**Background**

Builders of robot axes, belt drives and small indexing tables need a compact AC servo motor of 200 W for a standard 60 mm mounting. It runs from a separate three-phase drive. We make motor components on our own casting, pressing, winding, moulding and machining lines, and expect to sell 60,000 a year.

**Goals**

- 0.64 N m continuously at 3,000 rpm, 2.24 N m for a few seconds, and speeds up to 6,000 rpm.
- Works on a drive that gives 220 V between lines, 1.8 A rms continuously and 7.5 A rms for seconds.
- Reports the shaft's angle within one turn as soon as the supply is on, in 24 bits.
- Turns smoothly at low speed: with the supply off, torque varies with angle by no more than 2% of rated torque.
- Bearings last 18,000 hours at 3,000 rpm under the full radial load.
- Factory cost of no more than 60 euros.

**Constraints**

- Mounting: 60 mm square flange, 50 h7 pilot 3 mm high, four M5 screws on a 70 mm circle.
- Shaft end: 14 h6, 30 mm beyond the mounting face, with a 5 x 5 x 20 mm key and an M4 end thread.
- Shaft loads: 245 N radial, 5 mm from the tip, and 74 N axial in either direction.
- No more than 80 mm behind the mounting face, 45 mm from shaft axis to the top of the connectors, and 1 kg.
- Rated torque without a break in air of 40 °C, bolted to a 250 x 250 x 6 mm aluminium plate.
- IP67 with both cables connected.
- Power and encoder cables plug in separately, on the same side. Their plugs will be made to suit.
- No holding brake. The drive provides overload protection and the safe stop.

**Design reasoning**

**What the shaft end asks of a 60 mm frame**

Positions are millimetres from the mounting face, negative backward. Rated power is 0.64 N m x 314 rad/s = 201 W. The hardest mechanical case is the 245 N at +25. With bearing centres at -10.7 and -50.5:

- front bearing: 245 x 75.5 / 39.8 = 465 N
- rear bearing: 245 x 35.7 / 39.8 = 220 N
- shaft bending at the front bearing: 245 N x 35.7 mm = 8.7 N m, or 26 MPa in 15 mm, low for C45 steel even with notches.

**Four choices that set the length and cost**

| Choice | Taken | Rejected | Why it loses |
|---|---|---|---|
| Winding | Twelve teeth wound singly, then closed into a ring | One-piece stator, needle wound | The needle must pass a 1.7 mm slot mouth and needs a free lane that copper could fill |
| Front bearing | 6202 | 6002, also 15 mm bore | With 5.6 kN capacity it lasts about 9,700 h |
| Angle sensor | Disc on the motor's shaft | Encoder with its own bearings | Two 4 mm bearings and a 5 mm coupling add 13 mm: 85.5 mm, over the limit |
| Body | Flange and body in one piece | Extruded body between two ends | One more sealed joint to machine and pay for within 60 euros, and one more fit between pilot and stator |

The rear bearing's boss enters the bore of the potted winding by 4.1 mm, so bearing and winding share that length. The motor ends at -72.5.

**Torque from 20 mm of iron**

The stator is 55 mm outside with a 31 mm bore, and 40 sheets of 0.5 mm make the stack. The rotor measures 30.2 mm over its band, leaving 0.4 mm a side. Rated torque needs a shear of 0.64 / (2π x 0.0155² x 0.02) = 21 kPa at the bore, which calls for neodymium magnets.

Each tooth carries 210 turns of 0.25 mm wire. I estimate 0.64 N m at 1.42 A cold and 1.55 A hot, and 2.4 N m at 6.6 A. The cold constant is 0.45 N m/A, so the voltage between lines at 6,000 rpm is 0.45 / 3 x 628 x √3 = 163 V without load, below the drive's 220 V. The drop over the winding's resistance and inductance comes on top and is still to be worked out.

Ten poles and twelve teeth give 60 cogging steps a turn, 6° apart. The magnets therefore lie in two rows staggered by 3°, half a step. One rotor sheet serves both rows: the gap between two of its poles stands 1.5° off its tab, and the front core is turned over.

At 6,000 rpm a 1.17 g magnet pulls outward with about 6 N. Glue holds that; the 0.2 mm glass-fibre band keeps a magnet whose bond fails out of the gap.

**Gripping the stator and shedding its heat**

The winding makes 3 x 1.42² x 4.7 ohms = 28 W cold and about 45 W hot. The housing is shrunk onto the teeth with 0.08 mm of interference, so heat crosses metal to metal to the flange; filled epoxy carries it from the end turns. The slot for the power leads overlaps only the last 2.3 mm of the stack, so the gripping wall stays closed over 17.7 mm.

**Bearings that keep their preload**

A 6202 of 7.6 kN lasts (7,600 / 465)³ x 10⁶ / 180,000 = 24,000 h. The rear 6000, of 4.55 kN, sees about 290 N equivalent load with its preload, and lasts 21,000 h.

The front bearing fixes the shaft both ways, between a collar and circlip on the shaft and a lip and M36 x 0.75 retainer in the housing. At 35 mm it cannot pass the stator bore, so it enters from the front. The rear one slides under a wave washer giving 95 N, and an O-ring stops its outer ring from creeping. The seal runs on 14.8 mm, so the 15 mm bearing passes its track untouched.

**Reading 24 bits without a second pair of bearings**

A glass disc has 1,024 lines, and each sensor divides a line into 16,384 counts: 2²⁴ a turn. A code track identifies the line at standstill. Two opposite sensors are averaged, which cancels run-out and bearing play. The disc's hub is drawn onto a 1:10 cone by one screw.

**Materials and processes at 60,000 a year**

| Pieces | Material | Process, and what it asks |
|---|---|---|
| Housing, rear bracket, encoder cover | Aluminium A380 | Die cast with draft; fits and seats machined |
| Shaft | Steel C45 | Turned and ground; relief grooves at shoulders |
| Bearing retainer | 11SMnPb30 | Turned from tube |
| Stator and rotor sheets | M400-50A | Stamped from varnished strip, bonded |
| Balance rings | Brass C260 | Stamped |
| End insulators, receptacles | PBT-GF30 V0 | Injection moulded with 0.6° draft on most walls |
| Encoder base | PPS-GF40 | Injection moulded |
| Slot liners | PET | Cut from film and creased |
| Terminal pins, contacts | Brass C260 | Headed from wire, plated |
| Disc hub | Aluminium 6061-T6 | Turned |
| Connection and encoder boards | FR4 | Etched and routed |
| Static seals | Nitrile rubber | Moulded or die cut |
| Dust caps | TPE | Injection moulded |

Bearings, oil seal, magnets, circlip, wave washer, O-rings, code disc, sensors, key, dowel, inserts, earth lug and washer, the encoder board's plug and socket, and screws are bought, as are copper wire, potting epoxy and banding tape.

**Leads and water**

Three phase leads run from the power receptacle through the housing slot to a ring-shaped board, which joins 24 coil pins in a star. The earth lead ends on a lug screwed to a bare spot on the bracket. The earth contact is 1.1 mm taller than the others, so it makes first. Five encoder wires lie in a loop inside the cover, apart from the phase leads. Every static joint closes hard and squeezes its seal by a fifth.

**Assembly and service**

1. Wind the teeth, weld them into a ring, and drop it into the housing at 180 °C, when the bore is about 0.1 mm wider than the ring.
2. Fit the power receptacle, solder the board, test and pot.
3. Guide the rotor in from behind. Press on the front bearing, fit circlip and retainer, then press on the rear bearing.
4. Screw the earth lug to the bracket and close it.
5. Fit disc, base and encoder board.
6. Plug in the harness, lock the rotor with direct current and store its zero, then close the cover. Add oil seal, key and caps.

Four screws open the cover for encoder service. A new board needs its zero stored again. The potted winding cannot be repaired.

**Check against the brief**

- Torque, speed and current: to be tested; the estimated currents and no-load voltage lie inside the drive's limits.
- Angle in 24 bits at switch-on: met in resolution; accuracy to be tested.
- Torque variation of 2%: to be tested.
- Bearing life: met in fatigue, 21,000 h at the worse bearing against 18,000 h. Grease life at running heat isn't shown and has to be calculated. With 74 N outward as well, the front one falls to about 13,600 h.
- Shaft loads: met in strength; the shaft sees 26 MPa, or 78 MPa with a threefold notch effect, against some 250 MPa in fatigue, and the retainer's thread 74 + 95 = 169 N. Once the bearings' end play is taken up, the preload is about 75 N, so 74 N inward all but cancels it at the front bearing; the washer's force tolerance must be settled with that in mind.
- Flange and pilot: met, 60 mm square and 50 h7 x 3 mm, with four 5.5 mm holes on 70 mm.
- Shaft end: 30 mm long with key and M4 thread, but the 14 mm seat begins 3.8 mm from the face, just past the seal track. Whether 26.2 mm of h6 will do is a question for the buyer.
- Size: met, 72.5 mm behind the face and 40 mm above the axis with caps on.
- Mass: met, 0.9 kg.
- Rated torque at 40 °C: to be tested. I estimate 109 °C in the winding and 96 °C at the encoder board, whose plug is rated to 105 °C.
- IP67: to be tested; it depends on the plugs being screwed on, as the caps only keep out dust.
- Separate plugs on one side, no brake: met.
- 60,000 a year: the processes suit it; line capacity is to be tested.
- 60 euros: not costed; bought parts and process times must first be priced. The one-piece cast body, the single rotor sheet and the encoder without bearings serve it.

Two weak spots remain. The shrunk wall may reach 158 MPa beside the lead slot, close to A380's yield even before tolerances, so the slot must move clear of the stack, and its connector with it, or the interference come down, and the result needs a test. The cover screws must clear the bracket's spigot, which leaves only about 1 mm of wall outside them; their tightening torque has to be set to what that wall bears.

design.py (build123d, millimetres) builds the pieces and their assembly, and ends with product, the parts list, where each made piece names the folder of its shop programs. Its other words: bodies: what moves as one, the first standing still; joins: how the copies of a body hold; joints: a tree, each at 0 in the pose drawn; flexible: thin and springy; cables: drawn only; order: each copy with the way it comes from, and how far; show: about six seconds of the product at work; stands: false if it is held, hung or bolted down; mounted: what a wall, door or bench holds; part_of: the larger machine; in_place: wound, tied or threaded where it sits; yearly: how many are made in a year; spec: the ratings, loads, sizes and flows of such a product; drives: what moves each axis; tools: tool points with their payload; tolerances: datums, sizes and fits that matter, by piece. Part 1 of 2:

FILE: design.py
"""AC servo motor, 200 W, 60 mm flange: 12 wound teeth, 10 poles, optical encoder, no brake."""

from math import acos, atan2, cos, degrees, radians, sin, tan

from build123d import *


# The motor's own frame: z along the shaft from the mounting face, y up, x to the right seen from the shaft.

# Flange (50 h7 pilot, four M5 on a 70 circle) and body
FRAME = 60
FLANGE_T, FLANGE_CORNER, FLANGE_EDGE, FLANGE_DRAFT = 7.5, 5, 0.8, 1
PILOT_D, PILOT_H = 50, 3
MOUNT_CIRCLE, MOUNT_D = 70, 5.5
LOBE_W, LOBE_R, WAIST_D, WAIST_BLEND = 40.4, 3, 60.8, 1.5  # 0.3 clear of the heads of ISO 4762 M5
BODY_DRAFT = 0.5  # the die leaves the body backward
HOUSING_END, BRACKET_END, MOTOR_END = -55, -59.5, -72.5
REAR_INSET = (-HOUSING_END - FLANGE_T) * tan(radians(BODY_DRAFT))
LEAD_IN = 0.3
SLIP = 0.01  # puts the h7 pilot and the H7 bearing bores in the middle of their fields; half of it, the h6 shaft end
RELIEF_W, RELIEF_DEPTH = 1.1, 0.2  # grooves at the shoulders of seats
CAST_DRAFT, CORE_DRAFT, MOULD_DRAFT, CAST_FILLET = 2, 3, 0.6, 0.5

# Threads: pitch and clearance hole by size
PITCH = {2: 0.4, 2.5: 0.45, 3: 0.5, 4: 0.7}
CLEAR = {2: 2.2, 2.5: 2.8, 3: 3.4}

# Bearings (bore, outside, width, inner ring's outside, ball) and their seats
# The 6202 takes 465 N of the rated shaft load and lasts 24,000 h at 3,000 rpm; the 6000 takes 220 N and the preload, and lasts 21,000 h
FRONT_BEARING, REAR_BEARING = (15, 35, 11, 21.4, 6), (10, 26, 8, 15.1, 4.76)
FRONT_SEAT, REAR_SEAT = -16.2, -46.5  # where the shaft's shoulders bear
CLIP_Z = FRONT_SEAT + FRONT_BEARING[2]
SHAFT_CLIP_D, SHAFT_CLIP_T, SHAFT_GROOVE_W, SHAFT_CLIP_LAND = 14.3, 1, 1.1, 1.1  # DIN 471, 15
LIP_D, LIP_END, FRONT_BOSS_D, FRONT_WALL = 30, -17.7, 40, -6
RETAINER_THREAD, RETAINER_PITCH, RETAINER_T, RETAINER_BORE, RETAINER_RELIEF = 36, 0.75, 2.6, 22.5, 0.4  # M36 x 0.75
RETAINER_HOLE_D, RETAINER_HOLE_CIRCLE = 2.5, 27  # for a pin wrench
RUN_OUT_Z, RUN_OUT_W = -5, 1.2
WAVE_D, WAVE_BORE, WAVE_T, WAVE_PRELOAD = 25.6, 19, 0.35, 0.8  # 95 N on both bearings, and about 75 N once their end play is taken up

# Oil seal, which fills the recess of the pilot
SEAL_D, SEAL_RIM_D, SEAL_BOSS_D, SEAL_STEP = 37, 33, 22, (0.6, 1.1)
SEAL_TRACK_D = 14.8  # the front bearing passes over it untouched
SEAL_FACE, SEAL_WEB, SEAL_BACK, SEAL_TIP = 1, -1.4, -2.4, 2.2
SEAL_RIBS, SEAL_RIB_W, SEAL_RIB_H, SEAL_GRIP = 12, 1.3, 0.4, 0.15

# Shaft end 14 h6 x 30 with a DIN 6885 keyway and an M4 end thread
SHAFT_D, SHAFT_L = 14, 30
KEY_W, KEY_L, KEYWAY_DEPTH, KEY_HOLE_D, KEY_HOLE_Z = 5, 20, 3, 2.5, 21.5
END_THREAD, END_THREAD_L, END_SINK_D = 4, 15, 4.8
# Shaft behind the seal
COLLAR_D, CORE_BORE, NECK_D, STUB_D = 19, 16, 13, 6.5
STUB_Z, SHAFT_END, STUB_TAPER = -55.5, -60.5, 0.1  # the encoder's 1:10 cone
HUB_THREAD, HUB_THREAD_L = 3, 5.5
BEARING_FIT, KEY_FIT, CORE_PLAY = 0.005, 0.03, 0.06
CORE_KEYWAY_W, CORE_KEYWAY_DEPTH, CORE_TAB_H = 2.5, 1, 0.8

# Stator
TEETH, SHEET, LAYERS = 12, 0.5, 40
STATOR_D, STATOR_BORE, STATOR_SHOULDER_D, REAR_BORE_D = 55, 31, 53.8, 55.6
STATOR_FIT = 0.08  # shrink fit; 0.05 of it is left at running heat
STACK = LAYERS * SHEET
STACK_FRONT = -22
STACK_REAR = STACK_FRONT - STACK
STEM_W, YOKE_Y, SHOE_Y, SHOE_W, SHOE_SLOPE = 4.6, 23.8, 16.5, 6.4, 20
TONGUE_R, TONGUE_AT, TONGUE_PLAY, WELD_GROOVE_R = 0.6, 25.8, 0.03, 0.4
PEG_D, PEG_L, PEG_X, PEG_Y = 1.2, 1.2, 1.3, 25.7  # in the back of the yoke, where the flux is least
FILM, LINER_LAP, LINER_PLAY = 0.2, 1, 0.03
LINER_L = STACK + 2 * LINER_LAP
BRIDGE_T, CHEEK_T, INNER_CHEEK_H, OUTER_CHEEK_H, OUTER_CHEEK_W = 1.2, 0.9, 3.3, 3.9, 12
POST_W, POST_H = 3, 5.4
PIN_D, PIN_L, PIN_X, PIN_Y, PIN_BOSS_D = 1, 6.2, 2.4, 25, 2.4  # the pins stand in pairs, so the board can't go on one pin off
PIN_FIT, PIN_SEAT = 0.01, OUTER_CHEEK_H - BRIDGE_T  # pins and contacts are knurled where they sit in plastic
STATOR_KEYS, STATOR_KEY_W, STATOR_KEY_R, STATOR_KEY_END = 3, 2.6, 25.1, STACK_FRONT + BRIDGE_T + 0.4
WIRE_D, WRAP_H, COIL_GAP = 0.25, 0.8, 0.5
RING_BOARD_D, RING_BOARD_BORE, BOARD_T = 54, 33, 1.2
RING_BOARD_Z = STACK_REAR - POST_H - BOARD_T
RESIN_TOP, MANDREL_STEP_D, MOUTH_FILL = RING_BOARD_Z - 2, 32.2, (0.7, 1.6)
PIN_HOLE_D, LEAD_HOLE_D, LEAD_PAD_R, SCALLOP_R, EARTH_SCALLOP_R = 1.3, 1, 18.3, 3, 1.7
LEAD_D, LEAD_BEND, LEAD_PITCH, LEAD_WAY_R, LEAD_TOP = 1.1, 3.4, 1.7, 26.6, RING_BOARD_Z - 1
LEAD_ANGLES, EARTH_LEAD_ANGLE = {"U": 105, "V": 90, "W": 75}, 75
WINDING = ["U+", "U-", "V-", "V+", "W+", "W-", "U-", "U+", "V+", "V-", "W-", "W+"]
TOOTH_TURNS = [(k + 0.5) * 360 / TEETH for k in range(TEETH)]

# Rotor: two rows of crowned magnets, staggered by half a cogging period
POLES, STAGGER = 10, 3
CORE_D, CORE_RIB_W, CORE_RIB_H = 24.6, 0.7, 0.5
MAGNET_T, MAGNET_EDGE, MAGNET_ARC, MAGNET_L = 2.6, 1, 32, 9.9
BAND_T = 0.2
BALANCE_D, BALANCE_T, BALANCE_HOLE_D = 28, 1.52, 2.5
CORE_SHOULDER = STACK_FRONT + BALANCE_T

# Rear bracket
BRACKET_SCREW, BRACKET_SCREW_L, BRACKET_SCREW_AT = 3, 10, (16.9, 26.5)
COVER_SCREW, COVER_SCREW_L, COVER_SCREW_AT = 2.5, 10, (11, 26.9)  # as far in as their threads can go and still pass the spigot
# Its dowel, spigots, bearing boss, ribs and earth boss
DOWEL_D, DOWEL_L, DOWEL_OUT, DOWEL_FIT, DOWEL_HOLE_D, DOWEL_DRILL_D = 2.5, 6, 2, 0.01, 2.7, 2.3
SPIGOT_PLAY, SPIGOT_END, SPIGOT_BORE, BRACKET_FLOOR = 0.04, -51.5, 50.6, -56
O_RING_D, O_RING_CORD, O_GROOVE_W, O_RING_Z = 54, 1, 1.5, -53.4
CREEP_GROOVE_D, CREEP_RING_Z = 27.6, REAR_SEAT - REAR_BEARING[2] / 2  # an O-ring keeps the sliding bearing ring from turning
REAR_BOSS_D, REAR_BOSS_END, HUB_HOLE_D = 31, -46.5, 17
COVER_PILOT_D, COVER_PILOT_END = 45, -61.5
RIBS, RIB_W, RIB_TOP, BOSS_TOP, SCREW_BOSS_D = 6, 2.2, -53.5, -52, 5.6
EARTH_R, EARTH_ANGLE, EARTH_BOSS_D, EARTH_SCREW, EARTH_SCREW_L = 20.5, 240, 10.6, 3, 5
EARTH_SEAT_D, EARTH_SEAT, EARTH_WASHER, WASHER_TEETH = 6.5, RIB_TOP - 0.4, (6, 3.2, 0.4), 6  # a bare spot face for a DIN 6797 A washer
LUG_D, LUG_T, LUG_L, LUG_BARREL_D, LUG_BARREL_L, LUG_TURN = 5.6, 0.5, 9.5, 2.2, 4.5, 10

# Encoder cover
COVER_FACE = BRACKET_END
COVER_RIM, COVER_SLOPE = -65.5, 28
COVER_SCREW_Z = COVER_RIM  # the rim keeps its width up to the seats, so each head bears all round
COVER_NOTCH, COVER_POCKET = (13.8, 21.8), (7.9, 22.8)
DOME_W, DOME_CORNER, DOME_DRAFT, DOME_EDGE = 44.6, 5.5, 8, 2
TOWER_LEFT, TOWER_RIGHT, TOWER_FOOT, TOWER_TOP = -20.4, 7.6, 15, 29.6
FLARE_X, FLARE_Y = -23.6, 24.6
COVER_STEP_Y, COVER_STEP_Z = 29.4, -61.1
COVER_WALL, TOWER_ROOF, COVER_PLAY, SEAT_STOCK = 1.8, 5.4, 0.3, 0.8
HARNESS_SLOT, HARNESS_LEFT = (5, 7.4), -16

# Face seals: each joint closes hard and squeezes its seal by a fifth
GASKET_T, GLAND_DEPTH = 1.5, 1.2
CORD_W, GROOVE_W, COVER_GASKET_W, REBATE_W = 1, 1.5, 1.7, 2.2

# Encoder
HUB_D, HUB_FLANGE_D, HUB_FLANGE_T, HUB_FRONT, HUB_FLOOR, HUB_END, HUB_SCREW_L = 10, 15, 1.2, -56, -61, -62.3, 6
DISC_D, DISC_T, DISC_Z, DISC_PLAY = 25, 1, -61, 0.1  # the play is room to centre the pattern on the hub's cone
ENCODER_D, ENCODER_PLAY, ENCODER_WALL, ENCODER_BOSS_D, ENCODER_BOARD_Z = 37, 0.2, 1.4, 4.6, -64.5
ENCODER_SCREW, ENCODER_SCREW_L, ENCODER_SCREW_R = 2, 10, 15.8
ENCODER_SCREW_ANGLES, ENCODER_PEG_ANGLES, ENCODER_PEG_D, ENCODER_PEG_HOLE = (60, 180, 330), (0, 220), 1.5, 1.6  # uneven, so that base and board fit one way
SENSOR, TRACK_R, SENSOR_TURNS = (5, 5, 1.2), 10, (0, 180)  # the mean of two opposite heads is free of run-out and bearing play
HEADER, HEADER_AT, PLUG, PLUG_DEPTH, PLUG_PITCH = (7, 5.35, 3.2), (4.5, 13.35), (6, 5, 1.9), 4, 1  # Molex Pico-Clasp, 5 ways
HARNESS_D, HARNESS_PITCH = 0.6, 0.65
LOOP_LEFT, LOOP_RIGHT, LOOP_Y, LOOP_Z = -11.2, 1.9, -4, -69.4  # the innermost wire of the harness's loop

# Power connector; its pieces stand on their own z, with y pointing backward
POWER_Z, POWER_X, PAD_Y = -39, 2.1, 29.4
POWER_BASE, POWER_BASE_T, POWER_BASE_R, PAD_MARGIN = (32.4, 19.2), 2.4, 2.2, 0.5
POWER_SCREW_PITCH, POWER_SCREW_SEAT = (28, 14.7), 2
SOCKET_SCREW, SOCKET_SCREW_L, SOCKET_HEAD = 2, 5, (3.5, 1.3)
POWER_CAP, POWER_CAP_WINGS, POWER_CAP_TAB = (19.8, 16), (30.2, 8), 3.4
CAP_TOP, CAP_LID, CAP_WALL, CAP_CORNER, CAP_GRIP = 40, 1, 1, 1.5, 0.2
POWER_CAP_H, POWER_NOOK = 8, 2
# Under the cap
LEAD_SLOT, LEAD_SLOT_R, LEAD_SLOT_Y = (20, 5.8), 2.5, 3.6  # only under the contacts, so the wall that grips the stator stays a closed ring
POWER_SEAL, SEAL_CORNER = (22.6, 15.5), 3.2
POWER_WELL, POWER_FLOOR, POWER_POCKET_L = (15.4, 11.6), (2.4, 4.4), 7.4
POWER_PITCH, POWER_ROW, BARRIER = 3.8, 3.3, (0.9, 5.2, 1.6)
POWER_PIN = (1.5, 2.4, 0.5, 3.2, 3.8)  # pin, collar, collar's height, tail, reach above the floor
EARTH_PIN = (*POWER_PIN[:4], 4.9)  # makes first and breaks last
POWER_BARREL = (0.85, 2.2)  # bore and depth of the crimp barrel in the tail, for 0.35 mm2
POWER_INSERT_PITCH, INSERT_D, INSERT_L, KEY_RIB = 22, 3, 4, 1.2

# Encoder connector
SIGNAL_X, SIGNAL_Z = -12.5, -65
SIGNAL_BASE, SIGNAL_BASE_T, SIGNAL_BASE_R = (22.2, 14.8), 3.4, 1.5
SIGNAL_CAP, SIGNAL_CAP_WINGS, SIGNAL_CAP_H = (17, 13.8), (25.6, 8.4), 6.6
SIGNAL_LID, SIGNAL_LID_R, SIGNAL_NOOK = (25.6, 14.2), 2, 1
# Under the cap
SIGNAL_WELL, SIGNAL_FLOOR, SIGNAL_EARS = (12.4, 9.4), 2, 21.8
SIGNAL_SEAL, SIGNAL_SPIGOT_L, SIGNAL_SPIGOT_PLAY = (15, 9.2), 3, 0.2
SIGNAL_SCREW_PITCH, SIGNAL_INSERT_PITCH = 8.2, 17.1
SIGNAL_PIN = (1, 1.6, 0.5, 8, 5.5)  # the tails reach through the cover's roof, so no wire lies in its slot
SIGNAL_BARREL = (0.55, 1.6)
SIGNAL_WAYS = [(-1, -2), (-1, 0), (-1, 2), (1, 2), (1, 0)]


# Sketches and places that pieces share


def polar(r, angle):
    return r * cos(radians(angle)), r * sin(radians(angle))


def quarters(x, y):
    """A place and its three turns about the shaft."""
    return [(x, y), (-y, x), (-x, -y), (y, -x)]


def level(z):
    return Plane.XY.offset(z)


def on_top(x, y, z):
    """A plane on the motor's top: its z points up, its y backward."""
    return Plane((x, y, z), x_dir=(1, 0, 0), z_dir=(0, 1, 0))


POWER_PLANE = on_top(0, PAD_Y, POWER_Z)
TOWER_PLANE = on_top(SIGNAL_X, TOWER_TOP, SIGNAL_Z)
POWER_TOP, SIGNAL_TOP = CAP_TOP - CAP_LID - PAD_Y, CAP_TOP - CAP_LID - TOWER_TOP
MOUNT_HOLES = quarters(*polar(MOUNT_CIRCLE / 2, 45))
BRACKET_SCREWS, COVER_SCREWS = quarters(*BRACKET_SCREW_AT), quarters(*COVER_SCREW_AT)
ENCODER_SCREWS = [polar(ENCODER_SCREW_R, a) for a in ENCODER_SCREW_ANGLES]
EARTH_AT = polar(EARTH_R, EARTH_ANGLE)
DOWEL_AT = (BRACKET_SCREW_AT[0], -BRACKET_SCREW_AT[1])
RETAINER_HOLES = quarters(RETAINER_HOLE_CIRCLE / 2, 0)
PEGS = [(-PEG_X, PEG_Y), (PEG_X, PEG_Y)]
ENCODER_PEGS = [polar(ENCODER_SCREW_R, a) for a in ENCODER_PEG_ANGLES]
POWER_SCREWS = [(i * POWER_SCREW_PITCH[0] / 2, j * POWER_SCREW_PITCH[1] / 2) for i, j in quarters(1, 1)]
POWER_WAYS = [(POWER_X + (k - 1.5) * POWER_PITCH, POWER_ROW) for k in range(4)]  # U, V, W, earth
POWER_INSERTS = [(POWER_X + side * POWER_INSERT_PITCH / 2, 0) for side in (-1, 1)]
SIGNAL_SCREWS = [(side * SIGNAL_SCREW_PITCH / 2, 0) for side in (-1, 1)]
SIGNAL_INSERTS = [(side * SIGNAL_INSERT_PITCH / 2, 0) for side in (-1, 1)]
# Depths of the blind threads and dowel holes
BRACKET_THREAD_L, SOCKET_THREAD_L, ENCODER_THREAD_L, EARTH_THREAD_L = 7, 3.6, 4.6, 4.8
DOWEL_SEAT_L, DOWEL_DRILL_L, DOWEL_HOLE_L = DOWEL_L - DOWEL_OUT, DOWEL_L - DOWEL_OUT + 1, DOWEL_OUT + 0.5


def drill_depth(size, thread_length):
    return thread_length + 1.6 * PITCH[size]


def half_section(points):
    """The half section of a round piece, from (radius, z) points."""
    with BuildSketch(Plane.XZ) as section:
        with BuildLine():
            Polyline(*points, close=True)
        make_face()
    return section.sketch


def extrude_drafted(amount, angle, mode=Mode.ADD):
    """Extrudes the last sketch along z, with walls that lean in by this angle."""
    for prism in extrude(amount=amount, dir=(0, 0, 1), mode=Mode.PRIVATE).solids():
        foot = level(prism.center().Z - amount / 2)
        add(prism.draft(prism.faces().filter_by(Plane.XY, reverse=True), foot, angle if amount > 0 else -angle), mode=mode)


def blind_hole(d, length, drill_d, depth):
    """The room of a drilled hole that goes down from z = 0 and ends in the drill's point; its first length is widened to d."""
    mouth = [(d / 2, 0), (d / 2, -length), (drill_d / 2, -length)] if d > drill_d else [(d / 2, 0)]
    with BuildPart() as room:
        revolve(half_section([(0, 0), *mouth, (drill_d / 2, -depth), (0, -depth - 0.3 * drill_d)]), Axis.Z)
    return room.part


def blind_thread(size, length):
    return blind_hole(size, length, size - PITCH[size], drill_depth(size, length))


def body_outline(inset=0):
    """The body's section: four flats, with the corners relieved for the mounting screws."""
    with BuildSketch() as outline:
        Circle(WAIST_D / 2 - inset)
        Rectangle(FRAME - 2 * inset, FRAME - 2 * inset, mode=Mode.INTERSECT)
        for turn in (0, 90):
            RectangleRounded(FRAME - 2 * inset, LOBE_W - 2 * inset, LOBE_R - inset, rotation=turn)
        fillet([v for v in outline.vertices() if max(abs(v.X), abs(v.Y)) < FRAME / 2 - 2 * LOBE_R], WAIST_BLEND + inset)
    return outline.sketch


def cross_outline(middle, wings, nook, inset=0):
    """The plan of a connector: a shroud between two ears."""
    with BuildSketch() as outline:
        for w, h in (middle, wings):
            RectangleRounded(w - 2 * inset, h - 2 * inset, CAP_CORNER - inset)
        nooks = [v for v in outline.vertices() if abs(v.X) < middle[0] / 2 - inset + 0.01 and abs(v.Y) < wings[1] / 2 - inset + 0.01]
        fillet(nooks, nook + inset)
    return outline.sketch


def frame_outline(size, radius, width):
    """A band of this width along a rounded rectangle."""
    with BuildSketch() as outline:
        RectangleRounded(size[0] + width, size[1] + width, radius + width / 2)
        RectangleRounded(size[0] - width, size[1] - width, radius - width / 2, mode=Mode.SUBTRACT)
    return outline.sketch


# Castings

PILOT_R, FRONT_BORE_R, REAR_POCKET_R = (PILOT_D - SLIP) / 2, (FRONT_BEARING[1] + SLIP) / 2, (REAR_BEARING[1] + SLIP) / 2
RETAINER_CORE_R = (RETAINER_THREAD - RETAINER_PITCH) / 2
SEAL_BORE = [(SEAL_D / 2 + 0.5, PILOT_H), (SEAL_D / 2, PILOT_H - 0.8), (SEAL_D / 2, SEAL_BACK)]
FRONT_POCKET = [
    (RETAINER_CORE_R, RUN_OUT_Z - RUN_OUT_W), (FRONT_BORE_R, RUN_OUT_Z - RUN_OUT_W - LEAD_IN),
    (FRONT_BORE_R, FRONT_SEAT), (LIP_D / 2, FRONT_SEAT), (LIP_D / 2, LIP_END),
]
FRONT_BORE = [*SEAL_BORE, (RETAINER_THREAD / 2, SEAL_BACK), (RETAINER_THREAD / 2, RUN_OUT_Z - RUN_OUT_W), *FRONT_POCKET]
COIL_ROOM = [
    (FRONT_BOSS_D / 2 - 2.2, LIP_END), (FRONT_BOSS_D / 2, LIP_END + 1.3),
    (FRONT_BOSS_D / 2 + 0.6, FRONT_WALL - 2), (FRONT_BOSS_D / 2 + 2.6, FRONT_WALL),
    (STATOR_SHOULDER_D / 2 - 1.7, FRONT_WALL), (STATOR_SHOULDER_D / 2 - 0.7, FRONT_WALL - 1),
    (STATOR_SHOULDER_D / 2 - 0.2, STATOR_KEY_END + 1), (STATOR_SHOULDER_D / 2, STACK_FRONT),
]
REAR_BORE = [
    (STATOR_D / 2, STACK_FRONT), (STATOR_D / 2, STACK_REAR - 0.2), (REAR_BORE_D / 2, STACK_REAR - 1.2),
    (REAR_BORE_D / 2, HOUSING_END + 0.8), (REAR_BORE_D / 2 + LEAD_IN, HOUSING_END),
]


def housing_skin(end=HOUSING_END):
    """Flange and body, solid; the die parts at the back of the flange."""
    with BuildPart() as skin:
        with BuildSketch(level(-FLANGE_T)):
            RectangleRounded(FRAME, FRAME, FLANGE_CORNER)
        extrude_drafted(FLANGE_T, FLANGE_DRAFT)
        chamfer(skin.edges().group_by(Axis.Z)[-1], FLANGE_EDGE)
        with BuildSketch(level(-FLANGE_T)):
            add(body_outline())
        extrude_drafted(end + FLANGE_T, BODY_DRAFT)
    return skin.part


def stator_keys():
    """Ribs in the housing that each enter between the two bosses of a front insulator, and so set a gap between teeth under the leads' slot"""
    with BuildPart() as ribs:
        with BuildSketch(level(FRONT_WALL)):
            with PolarLocations(STATOR_KEY_R, STATOR_KEYS, TOOTH_TURNS[0]):
                Rectangle(STATOR_D / 2 - STATOR_KEY_R, STATOR_KEY_W, align=(Align.MIN, Align.CENTER))
        extrude_drafted(STATOR_KEY_END - FRONT_WALL, FLANGE_DRAFT)
        chamfer(ribs.edges().group_by(Axis.Z)[0], CAST_FILLET)
    return ribs.part


def make_housing():
    with BuildPart() as housing:
        add(housing_skin())
        with BuildSketch():
            Circle(PILOT_R)
        extrude(amount=PILOT_H)
        chamfer(housing.edges().group_by(Axis.Z)[-1], LEAD_IN)
        revolve(half_section([(0, PILOT_H), *FRONT_BORE, *COIL_ROOM, *REAR_BORE, (0, HOUSING_END)]), Axis.Z, mode=Mode.SUBTRACT)
        add(stator_keys())
        with BuildSketch(level(RUN_OUT_Z)):
            Circle(RETAINER_THREAD / 2 + RELIEF_DEPTH)
        extrude(amount=-RUN_OUT_W, mode=Mode.SUBTRACT)
        with BuildSketch(level(STACK_FRONT)):
            Circle(STATOR_D / 2 + RELIEF_DEPTH)
        extrude(amount=-RELIEF_W, mode=Mode.SUBTRACT)
        with Locations(*MOUNT_HOLES):
            Hole(MOUNT_D / 2, FLANGE_T + 1)
        with Locations(*[Pos(x, y, HOUSING_END) * Rot(180, 0, 0) for x, y in BRACKET_SCREWS]):
            add(blind_thread(BRACKET_SCREW, BRACKET_THREAD_L), mode=Mode.SUBTRACT)
        with Locations(Pos(*DOWEL_AT, HOUSING_END) * Rot(180, 0, 0)):
            add(blind_hole(DOWEL_D - DOWEL_FIT, DOWEL_SEAT_L, DOWEL_DRILL_D, DOWEL_DRILL_L), mode=Mode.SUBTRACT)
        # Seat of the power receptacle, with the slot for its leads
        with BuildSketch(POWER_PLANE):
            RectangleRounded(POWER_BASE[0] + 2 * PAD_MARGIN, POWER_BASE[1] + 2 * PAD_MARGIN, POWER_BASE_R + PAD_MARGIN)
        extrude(amount=FRAME / 2 - PAD_Y, mode=Mode.SUBTRACT)
        with BuildSketch(POWER_PLANE):
            with Locations((0, LEAD_SLOT_Y)):
                RectangleRounded(*LEAD_SLOT, LEAD_SLOT_R)
        extrude(amount=-PAD_Y / 2, mode=Mode.SUBTRACT)
        with Locations(POWER_PLANE), Locations(*POWER_SCREWS):
            add(blind_thread(SOCKET_SCREW, SOCKET_THREAD_L), mode=Mode.SUBTRACT)
    return housing.part


SPIGOT_R = (REAR_BORE_D - SPIGOT_PLAY) / 2
BRACKET_HOLLOW = [
    (REAR_BOSS_D / 2, REAR_BOSS_END), (REAR_BOSS_D / 2 + 0.5, BRACKET_FLOOR + 0.8), (REAR_BOSS_D / 2 + 1.3, BRACKET_FLOOR),
    (SPIGOT_BORE / 2 - 1.2, BRACKET_FLOOR), (SPIGOT_BORE / 2 - 0.4, BRACKET_FLOOR + 0.8), (SPIGOT_BORE / 2, SPIGOT_END),
]
BEARING_POCKET = [
    (REAR_POCKET_R + 0.5, REAR_BOSS_END), (REAR_POCKET_R, REAR_BOSS_END - 0.5),
    (REAR_POCKET_R, BRACKET_FLOOR), (HUB_HOLE_D / 2, BRACKET_FLOOR), (HUB_HOLE_D / 2, BRACKET_END),
]
ENCODER_SEAT = [
    ((ENCODER_D + ENCODER_PLAY) / 2 + LEAD_IN, COVER_PILOT_END), ((ENCODER_D + ENCODER_PLAY) / 2, COVER_PILOT_END + LEAD_IN),
    ((ENCODER_D + ENCODER_PLAY) / 2, BRACKET_END),
]
COVER_PILOT = [(COVER_PILOT_D / 2 - LEAD_IN, COVER_PILOT_END), (COVER_PILOT_D / 2, COVER_PILOT_END + LEAD_IN), (COVER_PILOT_D / 2, BRACKET_END)]
SPIGOT = [(SPIGOT_R - LEAD_IN, SPIGOT_END), (SPIGOT_R, SPIGOT_END - 0.5), (SPIGOT_R, HOUSING_END)]


def bracket_body(section, stock=0):
    """The plate round a turned middle, with ribs and bosses in its hollow side."""
    with BuildPart() as body:
        with BuildSketch(level(HOUSING_END + stock)):
            add(body_outline(REAR_INSET - stock * tan(radians(FLANGE_DRAFT))))
        extrude_drafted(BRACKET_END - HOUSING_END - 2 * stock, FLANGE_DRAFT)
        with Locations((0, 0, HOUSING_END)):
            Hole(O_RING_D / 2 - 1)
        revolve(half_section(section), Axis.Z)
        with BuildSketch(level(BRACKET_FLOOR)):
            with PolarLocations((REAR_BOSS_D + SPIGOT_BORE) / 4, RIBS):
                Rectangle((SPIGOT_BORE - REAR_BOSS_D) / 2 + 1, RIB_W)
            with Locations(EARTH_AT):
                Circle(EARTH_BOSS_D / 2)
        extrude_drafted(RIB_TOP - BRACKET_FLOOR, 2 * CORE_DRAFT)
        with BuildSketch(level(BRACKET_FLOOR)):
            with Locations(*[polar(ENCODER_SCREW_R + 0.5, a) for a in ENCODER_SCREW_ANGLES]):
                Circle(SCREW_BOSS_D / 2)
        extrude_drafted(BOSS_TOP - BRACKET_FLOOR, CORE_DRAFT)
        floors = body.faces().filter_by(Plane.XY).filter_by_position(Axis.Z, BRACKET_FLOOR - 0.01, BRACKET_FLOOR + 0.01)
        fillet([edge for floor in floors if not floor.inner_wires() for edge in floor.edges()], CAST_FILLET)
    return body.part


def make_rear_bracket():
    with BuildPart() as bracket:
        add(bracket_body([*BEARING_POCKET[::-1], *BRACKET_HOLLOW, *SPIGOT, (SPIGOT_R, BRACKET_END), *COVER_PILOT[::-1], *ENCODER_SEAT]))
        with BuildSketch(level(O_RING_Z)):
            Circle(FRAME / 2)
            Circle(O_RING_D / 2, mode=Mode.SUBTRACT)
        extrude(amount=O_GROOVE_W / 2, both=True, mode=Mode.SUBTRACT)
        with Locations((0, 0, CREEP_RING_Z)):
            Cylinder(CREEP_GROOVE_D / 2, O_GROOVE_W, mode=Mode.SUBTRACT)
        with Locations((*DOWEL_AT, HOUSING_END)):
            add(blind_hole(DOWEL_HOLE_D, DOWEL_HOLE_L, DOWEL_HOLE_D, DOWEL_HOLE_L), mode=Mode.SUBTRACT)
        with BuildSketch(level(BRACKET_END)):
            with Locations(*BRACKET_SCREWS):
                Circle(CLEAR[BRACKET_SCREW] / 2)
        extrude(amount=HOUSING_END - BRACKET_END, mode=Mode.SUBTRACT)
        with Locations(*[Pos(x, y, BRACKET_END) * Rot(180, 0, 0) for x, y in COVER_SCREWS]):
            Hole(COVER_SCREW / 2, HOUSING_END - BRACKET_END)
        with Locations(*[Pos(x, y, BRACKET_END) * Rot(180, 0, 0) for x, y in ENCODER_SCREWS]):
            add(blind_thread(ENCODER_SCREW, ENCODER_THREAD_L), mode=Mode.SUBTRACT)
        with Locations((*EARTH_AT, EARTH_SEAT)):
            Cylinder(EARTH_SEAT_D / 2, RIB_TOP - EARTH_SEAT, align=(Align.CENTER, Align.CENTER, Align.MIN), mode=Mode.SUBTRACT)
            add(blind_thread(EARTH_SCREW, EARTH_THREAD_L), mode=Mode.SUBTRACT)
    return bracket.part


def cover_outline(notch):
    """The body's section, cut away at the four bracket screws from this corner outward."""
    with BuildSketch() as outline:
        add(body_outline(REAR_INSET))
        with PolarLocations(0, 4), Locations(notch):
            Rectangle(FRAME / 2, FRAME / 2, align=Align.MIN, mode=Mode.SUBTRACT)
    return outline.sketch


def cover_dome(inset):
    with BuildPart() as dome:
        with BuildSketch(level(COVER_FACE)):
            RectangleRounded(DOME_W - 2 * inset, DOME_W - 2 * inset, DOME_CORNER - inset)
        extrude_drafted(MOTOR_END + inset - COVER_FACE, DOME_DRAFT)
        fillet(dome.edges().group_by(Axis.Z)[0], DOME_EDGE - inset / 2)
    return dome.part


def cover_tower():
    """The pedestal of the encoder receptacle, with stock on its seat."""
    top = TOWER_TOP + SEAT_STOCK
    with BuildPart() as tower:
        with BuildSketch(level(COVER_FACE)) as plan:
            Polygon((TOWER_RIGHT, TOWER_FOOT), (TOWER_RIGHT, top), (FLARE_X, top), (FLARE_X, top - 1.6), (TOWER_LEFT, FLARE_Y), (TOWER_LEFT, TOWER_FOOT), align=None)
            fillet(plan.vertices().sort_by_distance((TOWER_LEFT, FLARE_Y, 0))[0], 2 * DOME_EDGE)
        extrude_drafted(MOTOR_END - COVER_FACE, CAST_DRAFT)
        with BuildSketch(on_top((TOWER_RIGHT + FLARE_X) / 2, top, COVER_FACE)):
            RectangleRounded(TOWER_RIGHT - FLARE_X + 0.2, 2 * (COVER_FACE - MOTOR_END) + 0.2, DOME_EDGE)
        extrude(amount=TOWER_FOOT - top - 1, both=True, mode=Mode.INTERSECT)
    return tower.part


COVER_MOUTH_R, HARNESS_RIGHT, HARNESS_TOP = (COVER_PILOT_D + COVER_PLAY) / 2 + 0.2, TOWER_RIGHT - COVER_WALL, TOWER_TOP - TOWER_ROOF


def encoder_room():
    """The hollow of the dome; its corners are filled, so that the gasket has a seat all round."""
    mouth = [(0, COVER_FACE), (COVER_MOUTH_R, COVER_FACE), (COVER_MOUTH_R - 0.3, COVER_RIM + 0.5)]
    with BuildPart() as room:
        add(cover_dome(COVER_WALL))
        revolve(half_section([*mouth, (COVER_MOUTH_R - 0.6, MOTOR_END + COVER_WALL + 1), (COVER_MOUTH_R - 1.6 - COVER_WALL, MOTOR_END), (0, MOTOR_END)]), Axis.Z, mode=Mode.INTERSECT)
        revolve(half_section([*mouth, (ENCODER_D / 2, COVER_RIM - 3), (0, COVER_RIM - 3)]), Axis.Z)
    return room.part


def harness_room():
    with BuildPart() as room:
        with BuildSketch(level(COVER_FACE)):
            with Locations((HARNESS_LEFT, TOWER_FOOT)):
                RectangleRounded(HARNESS_RIGHT - HARNESS_LEFT, HARNESS_TOP - TOWER_FOOT, COVER_WALL, align=Align.MIN)
        extrude_drafted(MOTOR_END + COVER_WALL - COVER_FACE, CORE_DRAFT)
        fillet(room.edges().group_by(Axis.Z)[0], 2 * CAST_FILLET)
    return room.part


def mouth_outline(margin):
    """A belt round the cover's mouth and the two outer corners of the harness room."""
    big, small = COVER_MOUTH_R + margin, COVER_WALL + margin
    right, left = (Vector(x, HARNESS_TOP - COVER_WALL) for x in (HARNESS_RIGHT - COVER_WALL, HARNESS_LEFT + COVER_WALL))
    start, end = (degrees(atan2(c.Y, c.X) + side * acos((big - small) / c.length)) for c, side in ((right, -1), (left, 1)))
    with BuildSketch() as outline:
        with BuildLine():
            arcs = [CenterArc(right, small, start, 90 - start), CenterArc(left, small, 90, end - 90), CenterArc((0, 0), big, end, 360 + start - end)]
            for arc, following in zip(arcs, [*arcs[1:], arcs[0]]):
                Line(arc @ 1, following @ 0)
        make_face()
    return outline.sketch


def cover_casting():
    slope_depth = (FRAME - DOME_W + 4) / 2 * tan(radians(COVER_SLOPE))
    with BuildPart() as cover:
        # Rim, which slopes up to the dome between the screws
        with BuildSketch(level(COVER_FACE)):
            add(cover_outline(COVER_NOTCH))
        extrude_drafted(COVER_RIM - slope_depth - COVER_FACE, CAST_DRAFT)
        for z in (COVER_FACE + 1, MOTOR_END):
            width = FRAME - 2 * REAR_INSET + 2 * (z - COVER_RIM) / tan(radians(COVER_SLOPE))
            with BuildSketch(level(z)):
                Rectangle(width, width)
        loft(mode=Mode.INTERSECT)
        with BuildSketch(level(COVER_SCREW_Z)):
            with PolarLocations(0, 4), Locations(COVER_POCKET):
                RectangleRounded(FRAME / 4, FRAME / 4, 1, align=Align.MIN)
        extrude_drafted(MOTOR_END - COVER_SCREW_Z, -CAST_DRAFT, mode=Mode.SUBTRACT)
        with Locations((TOWER_LEFT + COVER_WALL, COVER_NOTCH[0], COVER_FACE)):
            Box(FRAME, FRAME, FRAME, align=(Align.MAX, Align.MIN, Align.MAX), mode=Mode.SUBTRACT)
        # Beside the tower the rim steps down behind the cover's flange
        with BuildSketch(level(COVER_STEP_Z)):
            with Locations((0, COVER_STEP_Y)):
                Rectangle(FRAME / 2, FRAME / 4, align=Align.MIN)
        extrude_drafted(MOTOR_END - COVER_STEP_Z, -CAST_DRAFT, mode=Mode.SUBTRACT)
        add(cover_dome(0))
        add(cover_tower())
        # The room for the encoder and its harness
        add(encoder_room(), mode=Mode.SUBTRACT)
        add(harness_room(), mode=Mode.SUBTRACT)
        with BuildSketch(level(COVER_FACE)):
            add(mouth_outline(REBATE_W))
        extrude_drafted(-GLAND_DEPTH, CORE_DRAFT, mode=Mode.SUBTRACT)
    return cover.part


def make_encoder_cover():
    with BuildPart() as cover:
        add(cover_casting())
        split(bisect_by=TOWER_PLANE, keep=Keep.BOTTOM)
        with BuildSketch(TOWER_PLANE):
            SlotOverall(HARNESS_SLOT[1], HARNESS_SLOT[0], rotation=90)
        extrude(amount=-TOWER_ROOF - 1, mode=Mode.SUBTRACT)
        with Locations(TOWER_PLANE), Locations(*SIGNAL_SCREWS):
            add(blind_thread(SOCKET_SCREW, SOCKET_THREAD_L), mode=Mode.SUBTRACT)
        with BuildSketch(level(COVER_FACE)):
            with Locations(*COVER_SCREWS):
                Circle(CLEAR[COVER_SCREW] / 2)
        extrude(amount=COVER_SCREW_Z - COVER_FACE, mode=Mode.SUBTRACT)
    return cover.part


# Stator

SHOE_SIDE = [(SHOE_W / 2, STATOR_BORE / 2 - 1), (SHOE_W / 2, SHOE_Y - (SHOE_W - STEM_W) / 2 * tan(radians(SHOE_SLOPE))), (STEM_W / 2, SHOE_Y)]


def make_stator_lamination():
    """One sheet of a tooth: yoke with tongue and groove, stem and shoe. The notches at its corners keep the weld under the stator's seat."""
    half = 180 / TEETH
    side = [*SHOE_SIDE, (STEM_W / 2, YOKE_Y), (YOKE_Y * tan(radians(half)), YOKE_Y), polar(FRAME / 2, 90 - half)]
    with BuildPart() as sheet:
        with BuildSketch() as plan:
            Polygon(*side, *[(-x, y) for x, y in side[::-1]], align=None)
            fillet([v for v in plan.vertices() if abs(v.X) < STEM_W / 2 + 0.01], 2 * FILM)
            Circle((STATOR_D + STATOR_FIT) / 2, mode=Mode.INTERSECT)
            Circle(STATOR_BORE / 2, mode=Mode.SUBTRACT)
            with Locations(polar(TONGUE_AT, 90 - half)):
                Circle(TONGUE_R)
            with Locations(polar(TONGUE_AT, 90 + half)):
                Circle(TONGUE_R + TONGUE_PLAY, mode=Mode.SUBTRACT)
            with Locations(polar(STATOR_D / 2, 90 - half), polar(STATOR_D / 2, 90 + half)):
                Circle(WELD_GROOVE_R, mode=Mode.SUBTRACT)
            with Locations(*PEGS):
                Circle(PEG_D / 2, mode=Mode.SUBTRACT)
        extrude(amount=SHEET)
    return sheet.part


def make_end_insulator():
    """Stands on a tooth's end by two pegs; the coil lies on its bridge, between two cheeks."""
    with BuildPart() as insulator:
        with BuildSketch():
            with Locations((0, SHOE_Y - CHEEK_T / 2)):
                Rectangle(STEM_W, PEG_Y + PEG_D - SHOE_Y, align=(Align.CENTER, Align.MIN))
        extrude_drafted(BRIDGE_T, MOULD_DRAFT)
        fillet(insulator.edges().group_by(Axis.Z)[-1].filter_by(Axis.Y), FILM)
        with BuildSketch():
            with Locations((0, -0.1)):
                Polygon(*SHOE_SIDE, *[(-x, y) for x, y in SHOE_SIDE[::-1]], align=None)
            Circle(STATOR_BORE / 2 + 0.1, mode=Mode.SUBTRACT)
        extrude_drafted(INNER_CHEEK_H, MOULD_DRAFT)
        for width, height in ((OUTER_CHEEK_W, OUTER_CHEEK_H), (POST_W, POST_H)):
            with BuildSketch():
                with Locations((0, YOKE_Y)):
                    Rectangle(width, CHEEK_T, align=(Align.CENTER, Align.MIN))
            extrude_drafted(height, MOULD_DRAFT)
        with BuildSketch():
            with Locations((-PIN_X, PIN_Y), (PIN_X, PIN_Y)):
                RectangleRounded(PIN_BOSS_D, PIN_BOSS_D, CHEEK_T - 0.1)
        extrude_drafted(OUTER_CHEEK_H, MOULD_DRAFT)
        with Locations((-PIN_X, PIN_Y, OUTER_CHEEK_H), (PIN_X, PIN_Y, OUTER_CHEEK_H)):
            Hole((PIN_D - PIN_FIT) / 2, PIN_SEAT)
        with BuildSketch():
            with Locations(*PEGS):
                Circle(PEG_D / 2 - 0.03)
        extrude_drafted(-PEG_L, CORE_DRAFT)
    return insulator.part


def slot_side(y):
    """The point at this height where a liner meets that of the next tooth."""
    return y * tan(radians(180 / TEETH)) - LINER_PLAY, y


def shoe_line(x):
    return x, SHOE_Y - (x - STEM_W / 2) * tan(radians(SHOE_SLOPE))


LINER_EDGE = shoe_line(slot_side(SHOE_Y - 1)[0])
LINER_PATH = [LINER_EDGE, (STEM_W / 2, SHOE_Y), (STEM_W / 2, YOKE_Y), slot_side(YOKE_Y), slot_side(LINER_EDGE[1] + 1.5 * FILM)]


def inset_path(points, amount):
    """The corners of a path that runs this far to the right of the given one."""
    normals = [(Vector(b) - Vector(a)).normalized().rotate(Axis.Z, -90) for a, b in zip(points, points[1:])]
    return [Vector(p) + (a + b) * amount / (1 + a.dot(b)) for p, a, b in zip(points, [normals[0], *normals], [*normals, normals[-1]])]


def make_slot_liner():
    """Film that lies on shoe, stem and yoke and laps over both end insulators; its flap is folded over the wound coil, against the next phase."""
    with BuildPart() as liner:
        with BuildSketch():
            with BuildLine():
                outside = FilletPolyline(*LINER_PATH, radius=2 * FILM)
                inside = FilletPolyline(*inset_path(LINER_PATH, FILM), radius=FILM)
                for end in (0, 1):
                    Line(outside @ end, inside @ end)
            make_face()
        extrude(amount=LINER_L / 2, both=True)
    return liner.part


COIL_WINDOW = (STEM_W + 2 * FILM, STACK + 2 * BRIDGE_T)


def coil_block():
    """The outside of a coil, which is wound deeper toward the yoke."""
    with BuildPart() as block:
        for y in (SHOE_Y + 2 * FILM, YOKE_Y - 2 * FILM):
            build = y * tan(radians(180 / TEETH)) - (COIL_WINDOW[0] + COIL_GAP) / 2
            with BuildSketch(on_top(0, y, 0)):
                RectangleRounded(COIL_WINDOW[0] + 2 * build, COIL_WINDOW[1] + 2 * build, build + FILM)
        loft()
    return block.part


def coil_tails():
    """Both ends of a coil, which run over the outer cheek and are wrapped round the pins."""
    wrap_z = -STACK / 2 - OUTER_CHEEK_H
    with BuildPart() as tails:
        with BuildSketch(level(wrap_z)):
            with Locations((-PIN_X, PIN_Y), (PIN_X, PIN_Y)):
                Rectangle(WIRE_D, PIN_BOSS_D, align=(Align.CENTER, Align.MAX))
        extrude(amount=-WIRE_D)
        with Locations((-PIN_X, PIN_Y, wrap_z - WRAP_H / 2), (PIN_X, PIN_Y, wrap_z - WRAP_H / 2)):
            Cylinder(PIN_D / 2 + WIRE_D, WRAP_H)
    return tails.part


def make_coil():
    """The winding of one tooth."""
    with BuildPart() as coil:
        add(coil_block())
        with BuildSketch(on_top(0, SHOE_Y, 0)):
            RectangleRounded(*COIL_WINDOW, FILM)
        extrude(amount=YOKE_Y - SHOE_Y, mode=Mode.SUBTRACT)
        add(coil_tails())
        with Locations((-PIN_X, PIN_Y), (PIN_X, PIN_Y)):
            Hole(PIN_D / 2 + 0.015)
    return coil.part


def tooth_room():
    """What a wound tooth takes up in the resin."""
    side = [shoe_line(STEM_W), (OUTER_CHEEK_W / 2 + 0.5, YOKE_Y)]
    with BuildPart() as room:
        add(coil_block())
        add(coil_tails())
        with BuildSketch(level(0)):
            Polygon(*side, *[(-x, y) for x, y in side[::-1]], align=None)
        extrude(amount=LINER_L / 2, both=True)
        with Locations(Pos(0, 0, STACK / 2), Rot(0, 180, 0) * Pos(0, 0, STACK / 2)):
            add(make_end_insulator())
        with BuildSketch(level(-STACK / 2 - BRIDGE_T)):
            with Locations((-PIN_X, PIN_Y), (PIN_X, PIN_Y)):
                Circle(PIN_D / 2)
        extrude(amount=-PIN_L)
    return room.part


def lead_start(number, passage):
    """Points and headings from a contact's barrel, down the housing's slot behind the stack, to the way past the board's rim."""
    barrel = POWER_PLANE.from_local_coords((*POWER_WAYS[number], POWER_FLOOR[1] - POWER_PIN[3]))
    return [(tuple(barrel), (0, -1, 0)), ((*passage, LEAD_TOP + LEAD_BEND), (0, 0, -1))]


def phase_path(number):
    """On through the board's top scallop, and over its rear face to a plated hole, into which the bared end is bent."""
    x, pad = (number - 1) * LEAD_PITCH, polar(LEAD_PAD_R, list(LEAD_ANGLES.values())[number])
    heading = Vector(pad[0] - x, pad[1] - LEAD_WAY_R).normalized()
    return [
        *lead_start(number, (x, LEAD_WAY_R)),
        (tuple(Vector(x, LEAD_WAY_R, LEAD_TOP) + heading * LEAD_BEND), tuple(heading)),
        ((*pad, RING_BOARD_Z), (heading.X, heading.Y, 0.4)),
    ]


def earth_path():
    """On through a scallop of its own, and out of the resin."""
    turn, free = EARTH_LEAD_ANGLE - 5, EARTH_LEAD_ANGLE - 35
    return [
        *lead_start(3, polar(LEAD_WAY_R, EARTH_LEAD_ANGLE)),
        ((*polar(LEAD_WAY_R - LEAD_BEND, turn), LEAD_TOP), (*polar(1, turn - 140), -0.2)),
        ((*polar(EARTH_R, free), RESIN_TOP - LEAD_D), (*polar(1, free - 90), 0)),
    ]


def make_winding_resin():
    """Cast under vacuum round a mandrel, with the housing on its flange, until it stands over board, pins and leads: no live metal is left bare."""
    bore, step = STATOR_BORE / 2, STACK_REAR - INNER_CHEEK_H - 0.2
    with BuildPart() as resin:
        with BuildSketch(POWER_PLANE):
            with Locations((0, LEAD_SLOT_Y)):
                RectangleRounded(*LEAD_SLOT, LEAD_SLOT_R)
        extrude(amount=YOKE_Y - PAD_Y)
        with BuildSketch(level(STACK_REAR)):
            Circle((STATOR_D + STATOR_FIT) / 2)
        extrude(amount=STACK, mode=Mode.SUBTRACT)
        with Locations(POWER_PLANE):
            add(floor_pocket())
        revolve(half_section([(bore, STACK_FRONT), (bore, LIP_END), *COIL_ROOM]), Axis.Z)
        revolve(half_section([
            (bore, STACK_REAR), (STATOR_D / 2, STACK_REAR), *REAR_BORE[1:3], (REAR_BORE_D / 2, RESIN_TOP),
            (MANDREL_STEP_D / 2, RESIN_TOP), (MANDREL_STEP_D / 2, step), (bore, step),
        ]), Axis.Z)
        with Locations(*[Rot(0, 0, turn) * Pos(0, 0, STACK_FRONT - STACK / 2) for turn in TOOTH_TURNS]):
            add(tooth_room(), mode=Mode.SUBTRACT)
        with BuildSketch(level(STACK_REAR - LINER_LAP)):
            with PolarLocations(bore + 0.02, TEETH):
                Rectangle(*MOUTH_FILL, align=(Align.MIN, Align.CENTER))
        extrude(amount=LINER_L)
        add(stator_keys(), mode=Mode.SUBTRACT)
        with BuildSketch(level(RING_BOARD_Z)):
            add(ring_board_outline())
        extrude(amount=BOARD_T, mode=Mode.SUBTRACT)
        for path in (*map(phase_path, range(len(LEAD_ANGLES))), earth_path()):
            with BuildLine() as lead:
                Spline(*[point for point, _ in path], tangents=[heading for _, heading in path])
            with BuildSketch(Plane(path[0][0], z_dir=path[0][1])):
                Circle(LEAD_D / 2)
            sweep(path=lead.wire(), mode=Mode.SUBTRACT)
    return resin.solids().sort_by(SortBy.VOLUME)[-1]


def make_terminal_pin():
    with BuildPart() as pin:
        with BuildSketch():
            Circle(PIN_D / 2)
        extrude(amount=PIN_L)
        chamfer(pin.edges().filter_by(GeomType.CIRCLE), LEAD_IN / 2)
    return pin.part


# Each coil's start, then its end
PIN_PLACES = [tuple(Vector(x, PIN_Y).rotate(Axis.Z, turn))[:2] for turn in TOOTH_TURNS for x in (PIN_X, -PIN_X)]


def ring_board_outline():
    """Scallops at the joints of the teeth let the resin in and the air out; the top one also passes the phase leads."""
    with BuildSketch() as outline:
        Circle(RING_BOARD_D / 2)
        Circle(RING_BOARD_BORE / 2, mode=Mode.SUBTRACT)
        with PolarLocations(RING_BOARD_D / 2, TEETH):
            Circle(SCALLOP_R, mode=Mode.SUBTRACT)
        with Locations(polar(RING_BOARD_D / 2, EARTH_LEAD_ANGLE)):
            Circle(EARTH_SCALLOP_R, mode=Mode.SUBTRACT)
    return outline.sketch

def make_connection_board():
    with BuildPart() as board:
        extrude(ring_board_outline(), BOARD_T)
        with Locations(*PIN_PLACES):
            Hole(PIN_HOLE_D / 2)
        with Locations(*[polar(LEAD_PAD_R, angle) for angle in LEAD_ANGLES.values()]):
            Hole(LEAD_HOLE_D / 2)
    return board.part


# Rotor

FRONT_JOURNAL, REAR_JOURNAL = FRONT_BEARING[0] + BEARING_FIT, REAR_BEARING[0] + BEARING_FIT  # the middle of k5
END_SEAT_D, KEYWAY_W = SHAFT_D - SLIP / 2, KEY_W - KEY_FIT  # h6 and P9
CORE_SEAT_D, CORE_SEAT_END = CORE_BORE - CORE_PLAY, STACK_REAR - BALANCE_T - 1.3
JOURNAL_FRONT = CLIP_Z + SHAFT_GROOVE_W + SHAFT_CLIP_LAND
END_SEAT_Z, TRACK_REAR = PILOT_H + 0.8, JOURNAL_FRONT + 0.6


def on_cone(z):
    return (STUB_D - STUB_TAPER * (STUB_Z - z)) / 2, z


SHAFT_FRONT = [
    (END_SEAT_D / 2 - 0.5, SHAFT_L), (END_SEAT_D / 2, SHAFT_L - 0.5), (END_SEAT_D / 2, END_SEAT_Z),
    (SEAL_TRACK_D / 2, PILOT_H), (SEAL_TRACK_D / 2, TRACK_REAR),
    (FRONT_JOURNAL / 2, JOURNAL_FRONT), (FRONT_JOURNAL / 2, FRONT_SEAT), (COLLAR_D / 2, FRONT_SEAT),
]
SHAFT_REAR = [
    (on_cone(SHAFT_END)[0] - LEAD_IN, SHAFT_END), on_cone(SHAFT_END + LEAD_IN), on_cone(STUB_Z),
    (REAR_JOURNAL / 2 - LEAD_IN, STUB_Z), (REAR_JOURNAL / 2, STUB_Z + 0.8), (REAR_JOURNAL / 2, REAR_SEAT),
    (NECK_D / 2, REAR_SEAT), (NECK_D / 2, REAR_SEAT + 0.6),
    (CORE_SEAT_D / 2 - LEAD_IN, CORE_SEAT_END), (CORE_SEAT_D / 2, CORE_SEAT_END + 1), (CORE_SEAT_D / 2, CORE_SHOULDER), (COLLAR_D / 2, CORE_SHOULDER),
]
FRONT_GROOVES = [(SHAFT_CLIP_D, CLIP_Z, SHAFT_GROOVE_W), (FRONT_BEARING[0] - 2 * RELIEF_DEPTH, FRONT_SEAT, RELIEF_W)]
REAR_GROOVES = [(d - 2 * RELIEF_DEPTH, z, -RELIEF_W) for d, z in ((STUB_D, STUB_Z), (REAR_BEARING[0], REAR_SEAT), (CORE_BORE, CORE_SHOULDER))]
KEY_PLANE = on_top(0, SHAFT_D / 2 - KEYWAY_DEPTH, SHAFT_L)
CORE_KEY_PLANE = on_top(0, CORE_BORE / 2 - CORE_KEYWAY_DEPTH, REAR_SEAT)


def make_shaft():
    with BuildPart() as shaft:
        revolve(half_section([(0, SHAFT_L - END_SINK_D / 2), (END_SINK_D / 2, SHAFT_L), *SHAFT_FRONT, *SHAFT_REAR[::-1], (0, SHAFT_END)]), Axis.Z)
        for d, z, width in FRONT_GROOVES + REAR_GROOVES:
            with BuildSketch(level(z)):
                Circle(COLLAR_D / 2)
                Circle(d / 2, mode=Mode.SUBTRACT)
            extrude(amount=width, mode=Mode.SUBTRACT)
        with BuildSketch(KEY_PLANE):
            SlotOverall(2 * KEY_L, KEYWAY_W, rotation=90)
        extrude(amount=KEYWAY_DEPTH + 1, mode=Mode.SUBTRACT)
        with BuildSketch(CORE_KEY_PLANE):
            SlotCenterToCenter(2 * (STACK_FRONT - REAR_SEAT), CORE_KEYWAY_W, rotation=90)
        extrude(amount=CORE_KEYWAY_DEPTH + 1, mode=Mode.SUBTRACT)
        with Locations((0, 0, SHAFT_L)):
            add(blind_thread(END_THREAD, END_THREAD_L), mode=Mode.SUBTRACT)
        with Locations(Pos(0, 0, SHAFT_END) * Rot(180, 0, 0)):
            add(blind_thread(HUB_THREAD, HUB_THREAD_L), mode=Mode.SUBTRACT)
    return shaft.part


def make_key():
    with BuildPart() as key:
        with BuildSketch():
            SlotOverall(2 * KEY_L, KEY_W, rotation=90)
            Rectangle(2 * KEY_W, 2 * KEY_L, align=(Align.CENTER, Align.MAX), mode=Mode.SUBTRACT)
        extrude(amount=KEY_W)
        chamfer(key.edges().filter_by(Axis.Z, reverse=True), LEAD_IN)
        # The M3 thread for a jacking screw is drawn as its core hole
        with Locations((0, SHAFT_L - KEY_HOLE_Z)):
            Hole(KEY_HOLE_D / 2)
    return key.part


def make_rotor_lamination():
    """Its tab runs in the shaft's keyway. The poles stand half the stagger off the tab, and the front core is turned over."""
    with BuildPart() as sheet:
        with BuildSketch():
            Circle(CORE_D / 2)
            with PolarLocations(CORE_D / 2, POLES, 180 / POLES + STAGGER / 2):
                RectangleRounded(2 * CORE_RIB_H, CORE_RIB_W, 0.25)
            Circle(CORE_BORE / 2, mode=Mode.SUBTRACT)
            with Locations((0, CORE_BORE / 2)):
                RectangleRounded(CORE_KEYWAY_W - CORE_PLAY, 2 * CORE_TAB_H, 0.25)
        extrude(amount=SHEET)
    return sheet.part


def make_magnet():
    r, half = CORE_D / 2, MAGNET_ARC / 2
    with BuildPart() as magnet:
        with BuildSketch():
            with BuildLine():
                ThreePointArc(polar(r, half), (r, 0), polar(r, -half))
                Line(polar(r, -half), polar(r + MAGNET_EDGE, -half))
                ThreePointArc(polar(r + MAGNET_EDGE, -half), (r + MAGNET_T, 0), polar(r + MAGNET_EDGE, half))
                Line(polar(r + MAGNET_EDGE, half), polar(r, half))
            make_face()
        extrude(amount=MAGNET_L)
    return magnet.part


def make_ring(outside, bore, height):
    with BuildPart() as ring:
        with BuildSketch():
            Circle(outside / 2)
            Circle(bore / 2, mode=Mode.SUBTRACT)
        extrude(amount=height)
    return ring.part


def make_balance_ring():
    """Closes an end of the rotor; its holes take the balancing putty."""
    with BuildPart() as ring:
        add(make_ring(BALANCE_D, CORE_BORE, BALANCE_T))
        with PolarLocations((BALANCE_D + CORE_BORE) / 4, POLES):
            Hole(BALANCE_HOLE_D / 2)
    return ring.part


def make_magnet_band():
    return make_ring(CORE_D + 2 * (MAGNET_T + BAND_T), CORE_D + 2 * MAGNET_T, STACK)


# Bearings, rings and seals


def make_inner_ring(bearing):
    bore, outside, width, land, ball = bearing
    with BuildPart() as ring:
        add(make_ring(land, bore, width))
        chamfer(ring.edges().filter_by(GeomType.CIRCLE).group_by(SortBy.RADIUS)[0], LEAD_IN)
        with Locations((0, 0, width / 2)):
            Torus((bore + outside) / 4, ball / 2 + 0.02, mode=Mode.SUBTRACT)
    return ring.part


def make_outer_ring(bearing):
    """The outer ring, with the row of balls and both seals as one"""
    bore, outside, width, land, ball = bearing
    with BuildPart() as ring:
        add(make_ring(outside, land + 0.1, width))
        chamfer(ring.edges().filter_by(GeomType.CIRCLE).group_by(SortBy.RADIUS)[-1], LEAD_IN)
        with Locations((0, 0, 0), (0, 0, width)):
            Cylinder(outside / 2 - 2, 2 * LEAD_IN, mode=Mode.SUBTRACT)
        with Locations((0, 0, width / 2)):
            Cylinder((bore + outside - land) / 2, width - 2, mode=Mode.SUBTRACT)
            Torus((bore + outside) / 4, ball / 2)
    return ring.part


RETAINER_INSIDE = [(LIP_D / 2, 0), (LIP_D / 2, RETAINER_RELIEF), (RETAINER_BORE / 2, RETAINER_RELIEF), (RETAINER_BORE / 2, RETAINER_T)]
RETAINER_OUTSIDE = [(RETAINER_THREAD / 2 - LEAD_IN, 0), (RETAINER_THREAD / 2, LEAD_IN), (RETAINER_THREAD / 2, RETAINER_T)]


def make_bearing_retainer():
    """A threaded ring that clamps the front bearing's outer ring on the housing's lip; it is relieved over the seal and the inner ring."""
    with BuildPart() as ring:
        revolve(half_section([*RETAINER_OUTSIDE, *RETAINER_INSIDE[::-1]]), Axis.Z)
        with Locations(*RETAINER_HOLES):
            Hole(RETAINER_HOLE_D / 2)
    return ring.part


def make_shaft_circlip():
    """A tapered ring with two eyes."""
    r, back, lug, eye = SHAFT_CLIP_D / 2, 2.2, 3.5, 1.7
    with BuildPart() as clip:
        with BuildSketch():
            with Locations((0, -0.25 * back)):
                Circle(r + 0.75 * back)
            Circle(r, mode=Mode.SUBTRACT)
            Polygon((0, 0), polar(2 * r, 72), polar(2 * r, 108), align=None, mode=Mode.SUBTRACT)
            with Locations(polar(r + 0.52 * lug, 72), polar(r + 0.52 * lug, 108)):
                Circle(0.48 * lug)
                Circle(eye / 2, mode=Mode.SUBTRACT)
        extrude(amount=SHAFT_CLIP_T)
    return clip.part


def make_dowel():
    with BuildPart() as dowel:
        with BuildSketch():
            Circle(DOWEL_D / 2)
        extrude(amount=DOWEL_L)
        chamfer(dowel.edges().filter_by(GeomType.CIRCLE), 0.1 * DOWEL_D)
    return dowel.part


def make_wave_washer():
    """Three waves at their free height, which is more than their room behind the rear bearing."""
    rise = REAR_SEAT - REAR_BEARING[2] - BRACKET_FLOOR - WAVE_T + WAVE_PRELOAD
    with BuildLine() as rims:
        for d in (WAVE_BORE, WAVE_D):
            Spline(*[(*polar(d / 2, a), rise * (1 - cos(radians(3 * a))) / 2) for a in range(0, 360, 15)], periodic=True)
    with BuildPart() as washer:
        add(Solid.extrude(Face.make_surface_from_curves(*rims.edges()), (0, 0, WAVE_T)))
    return washer.part
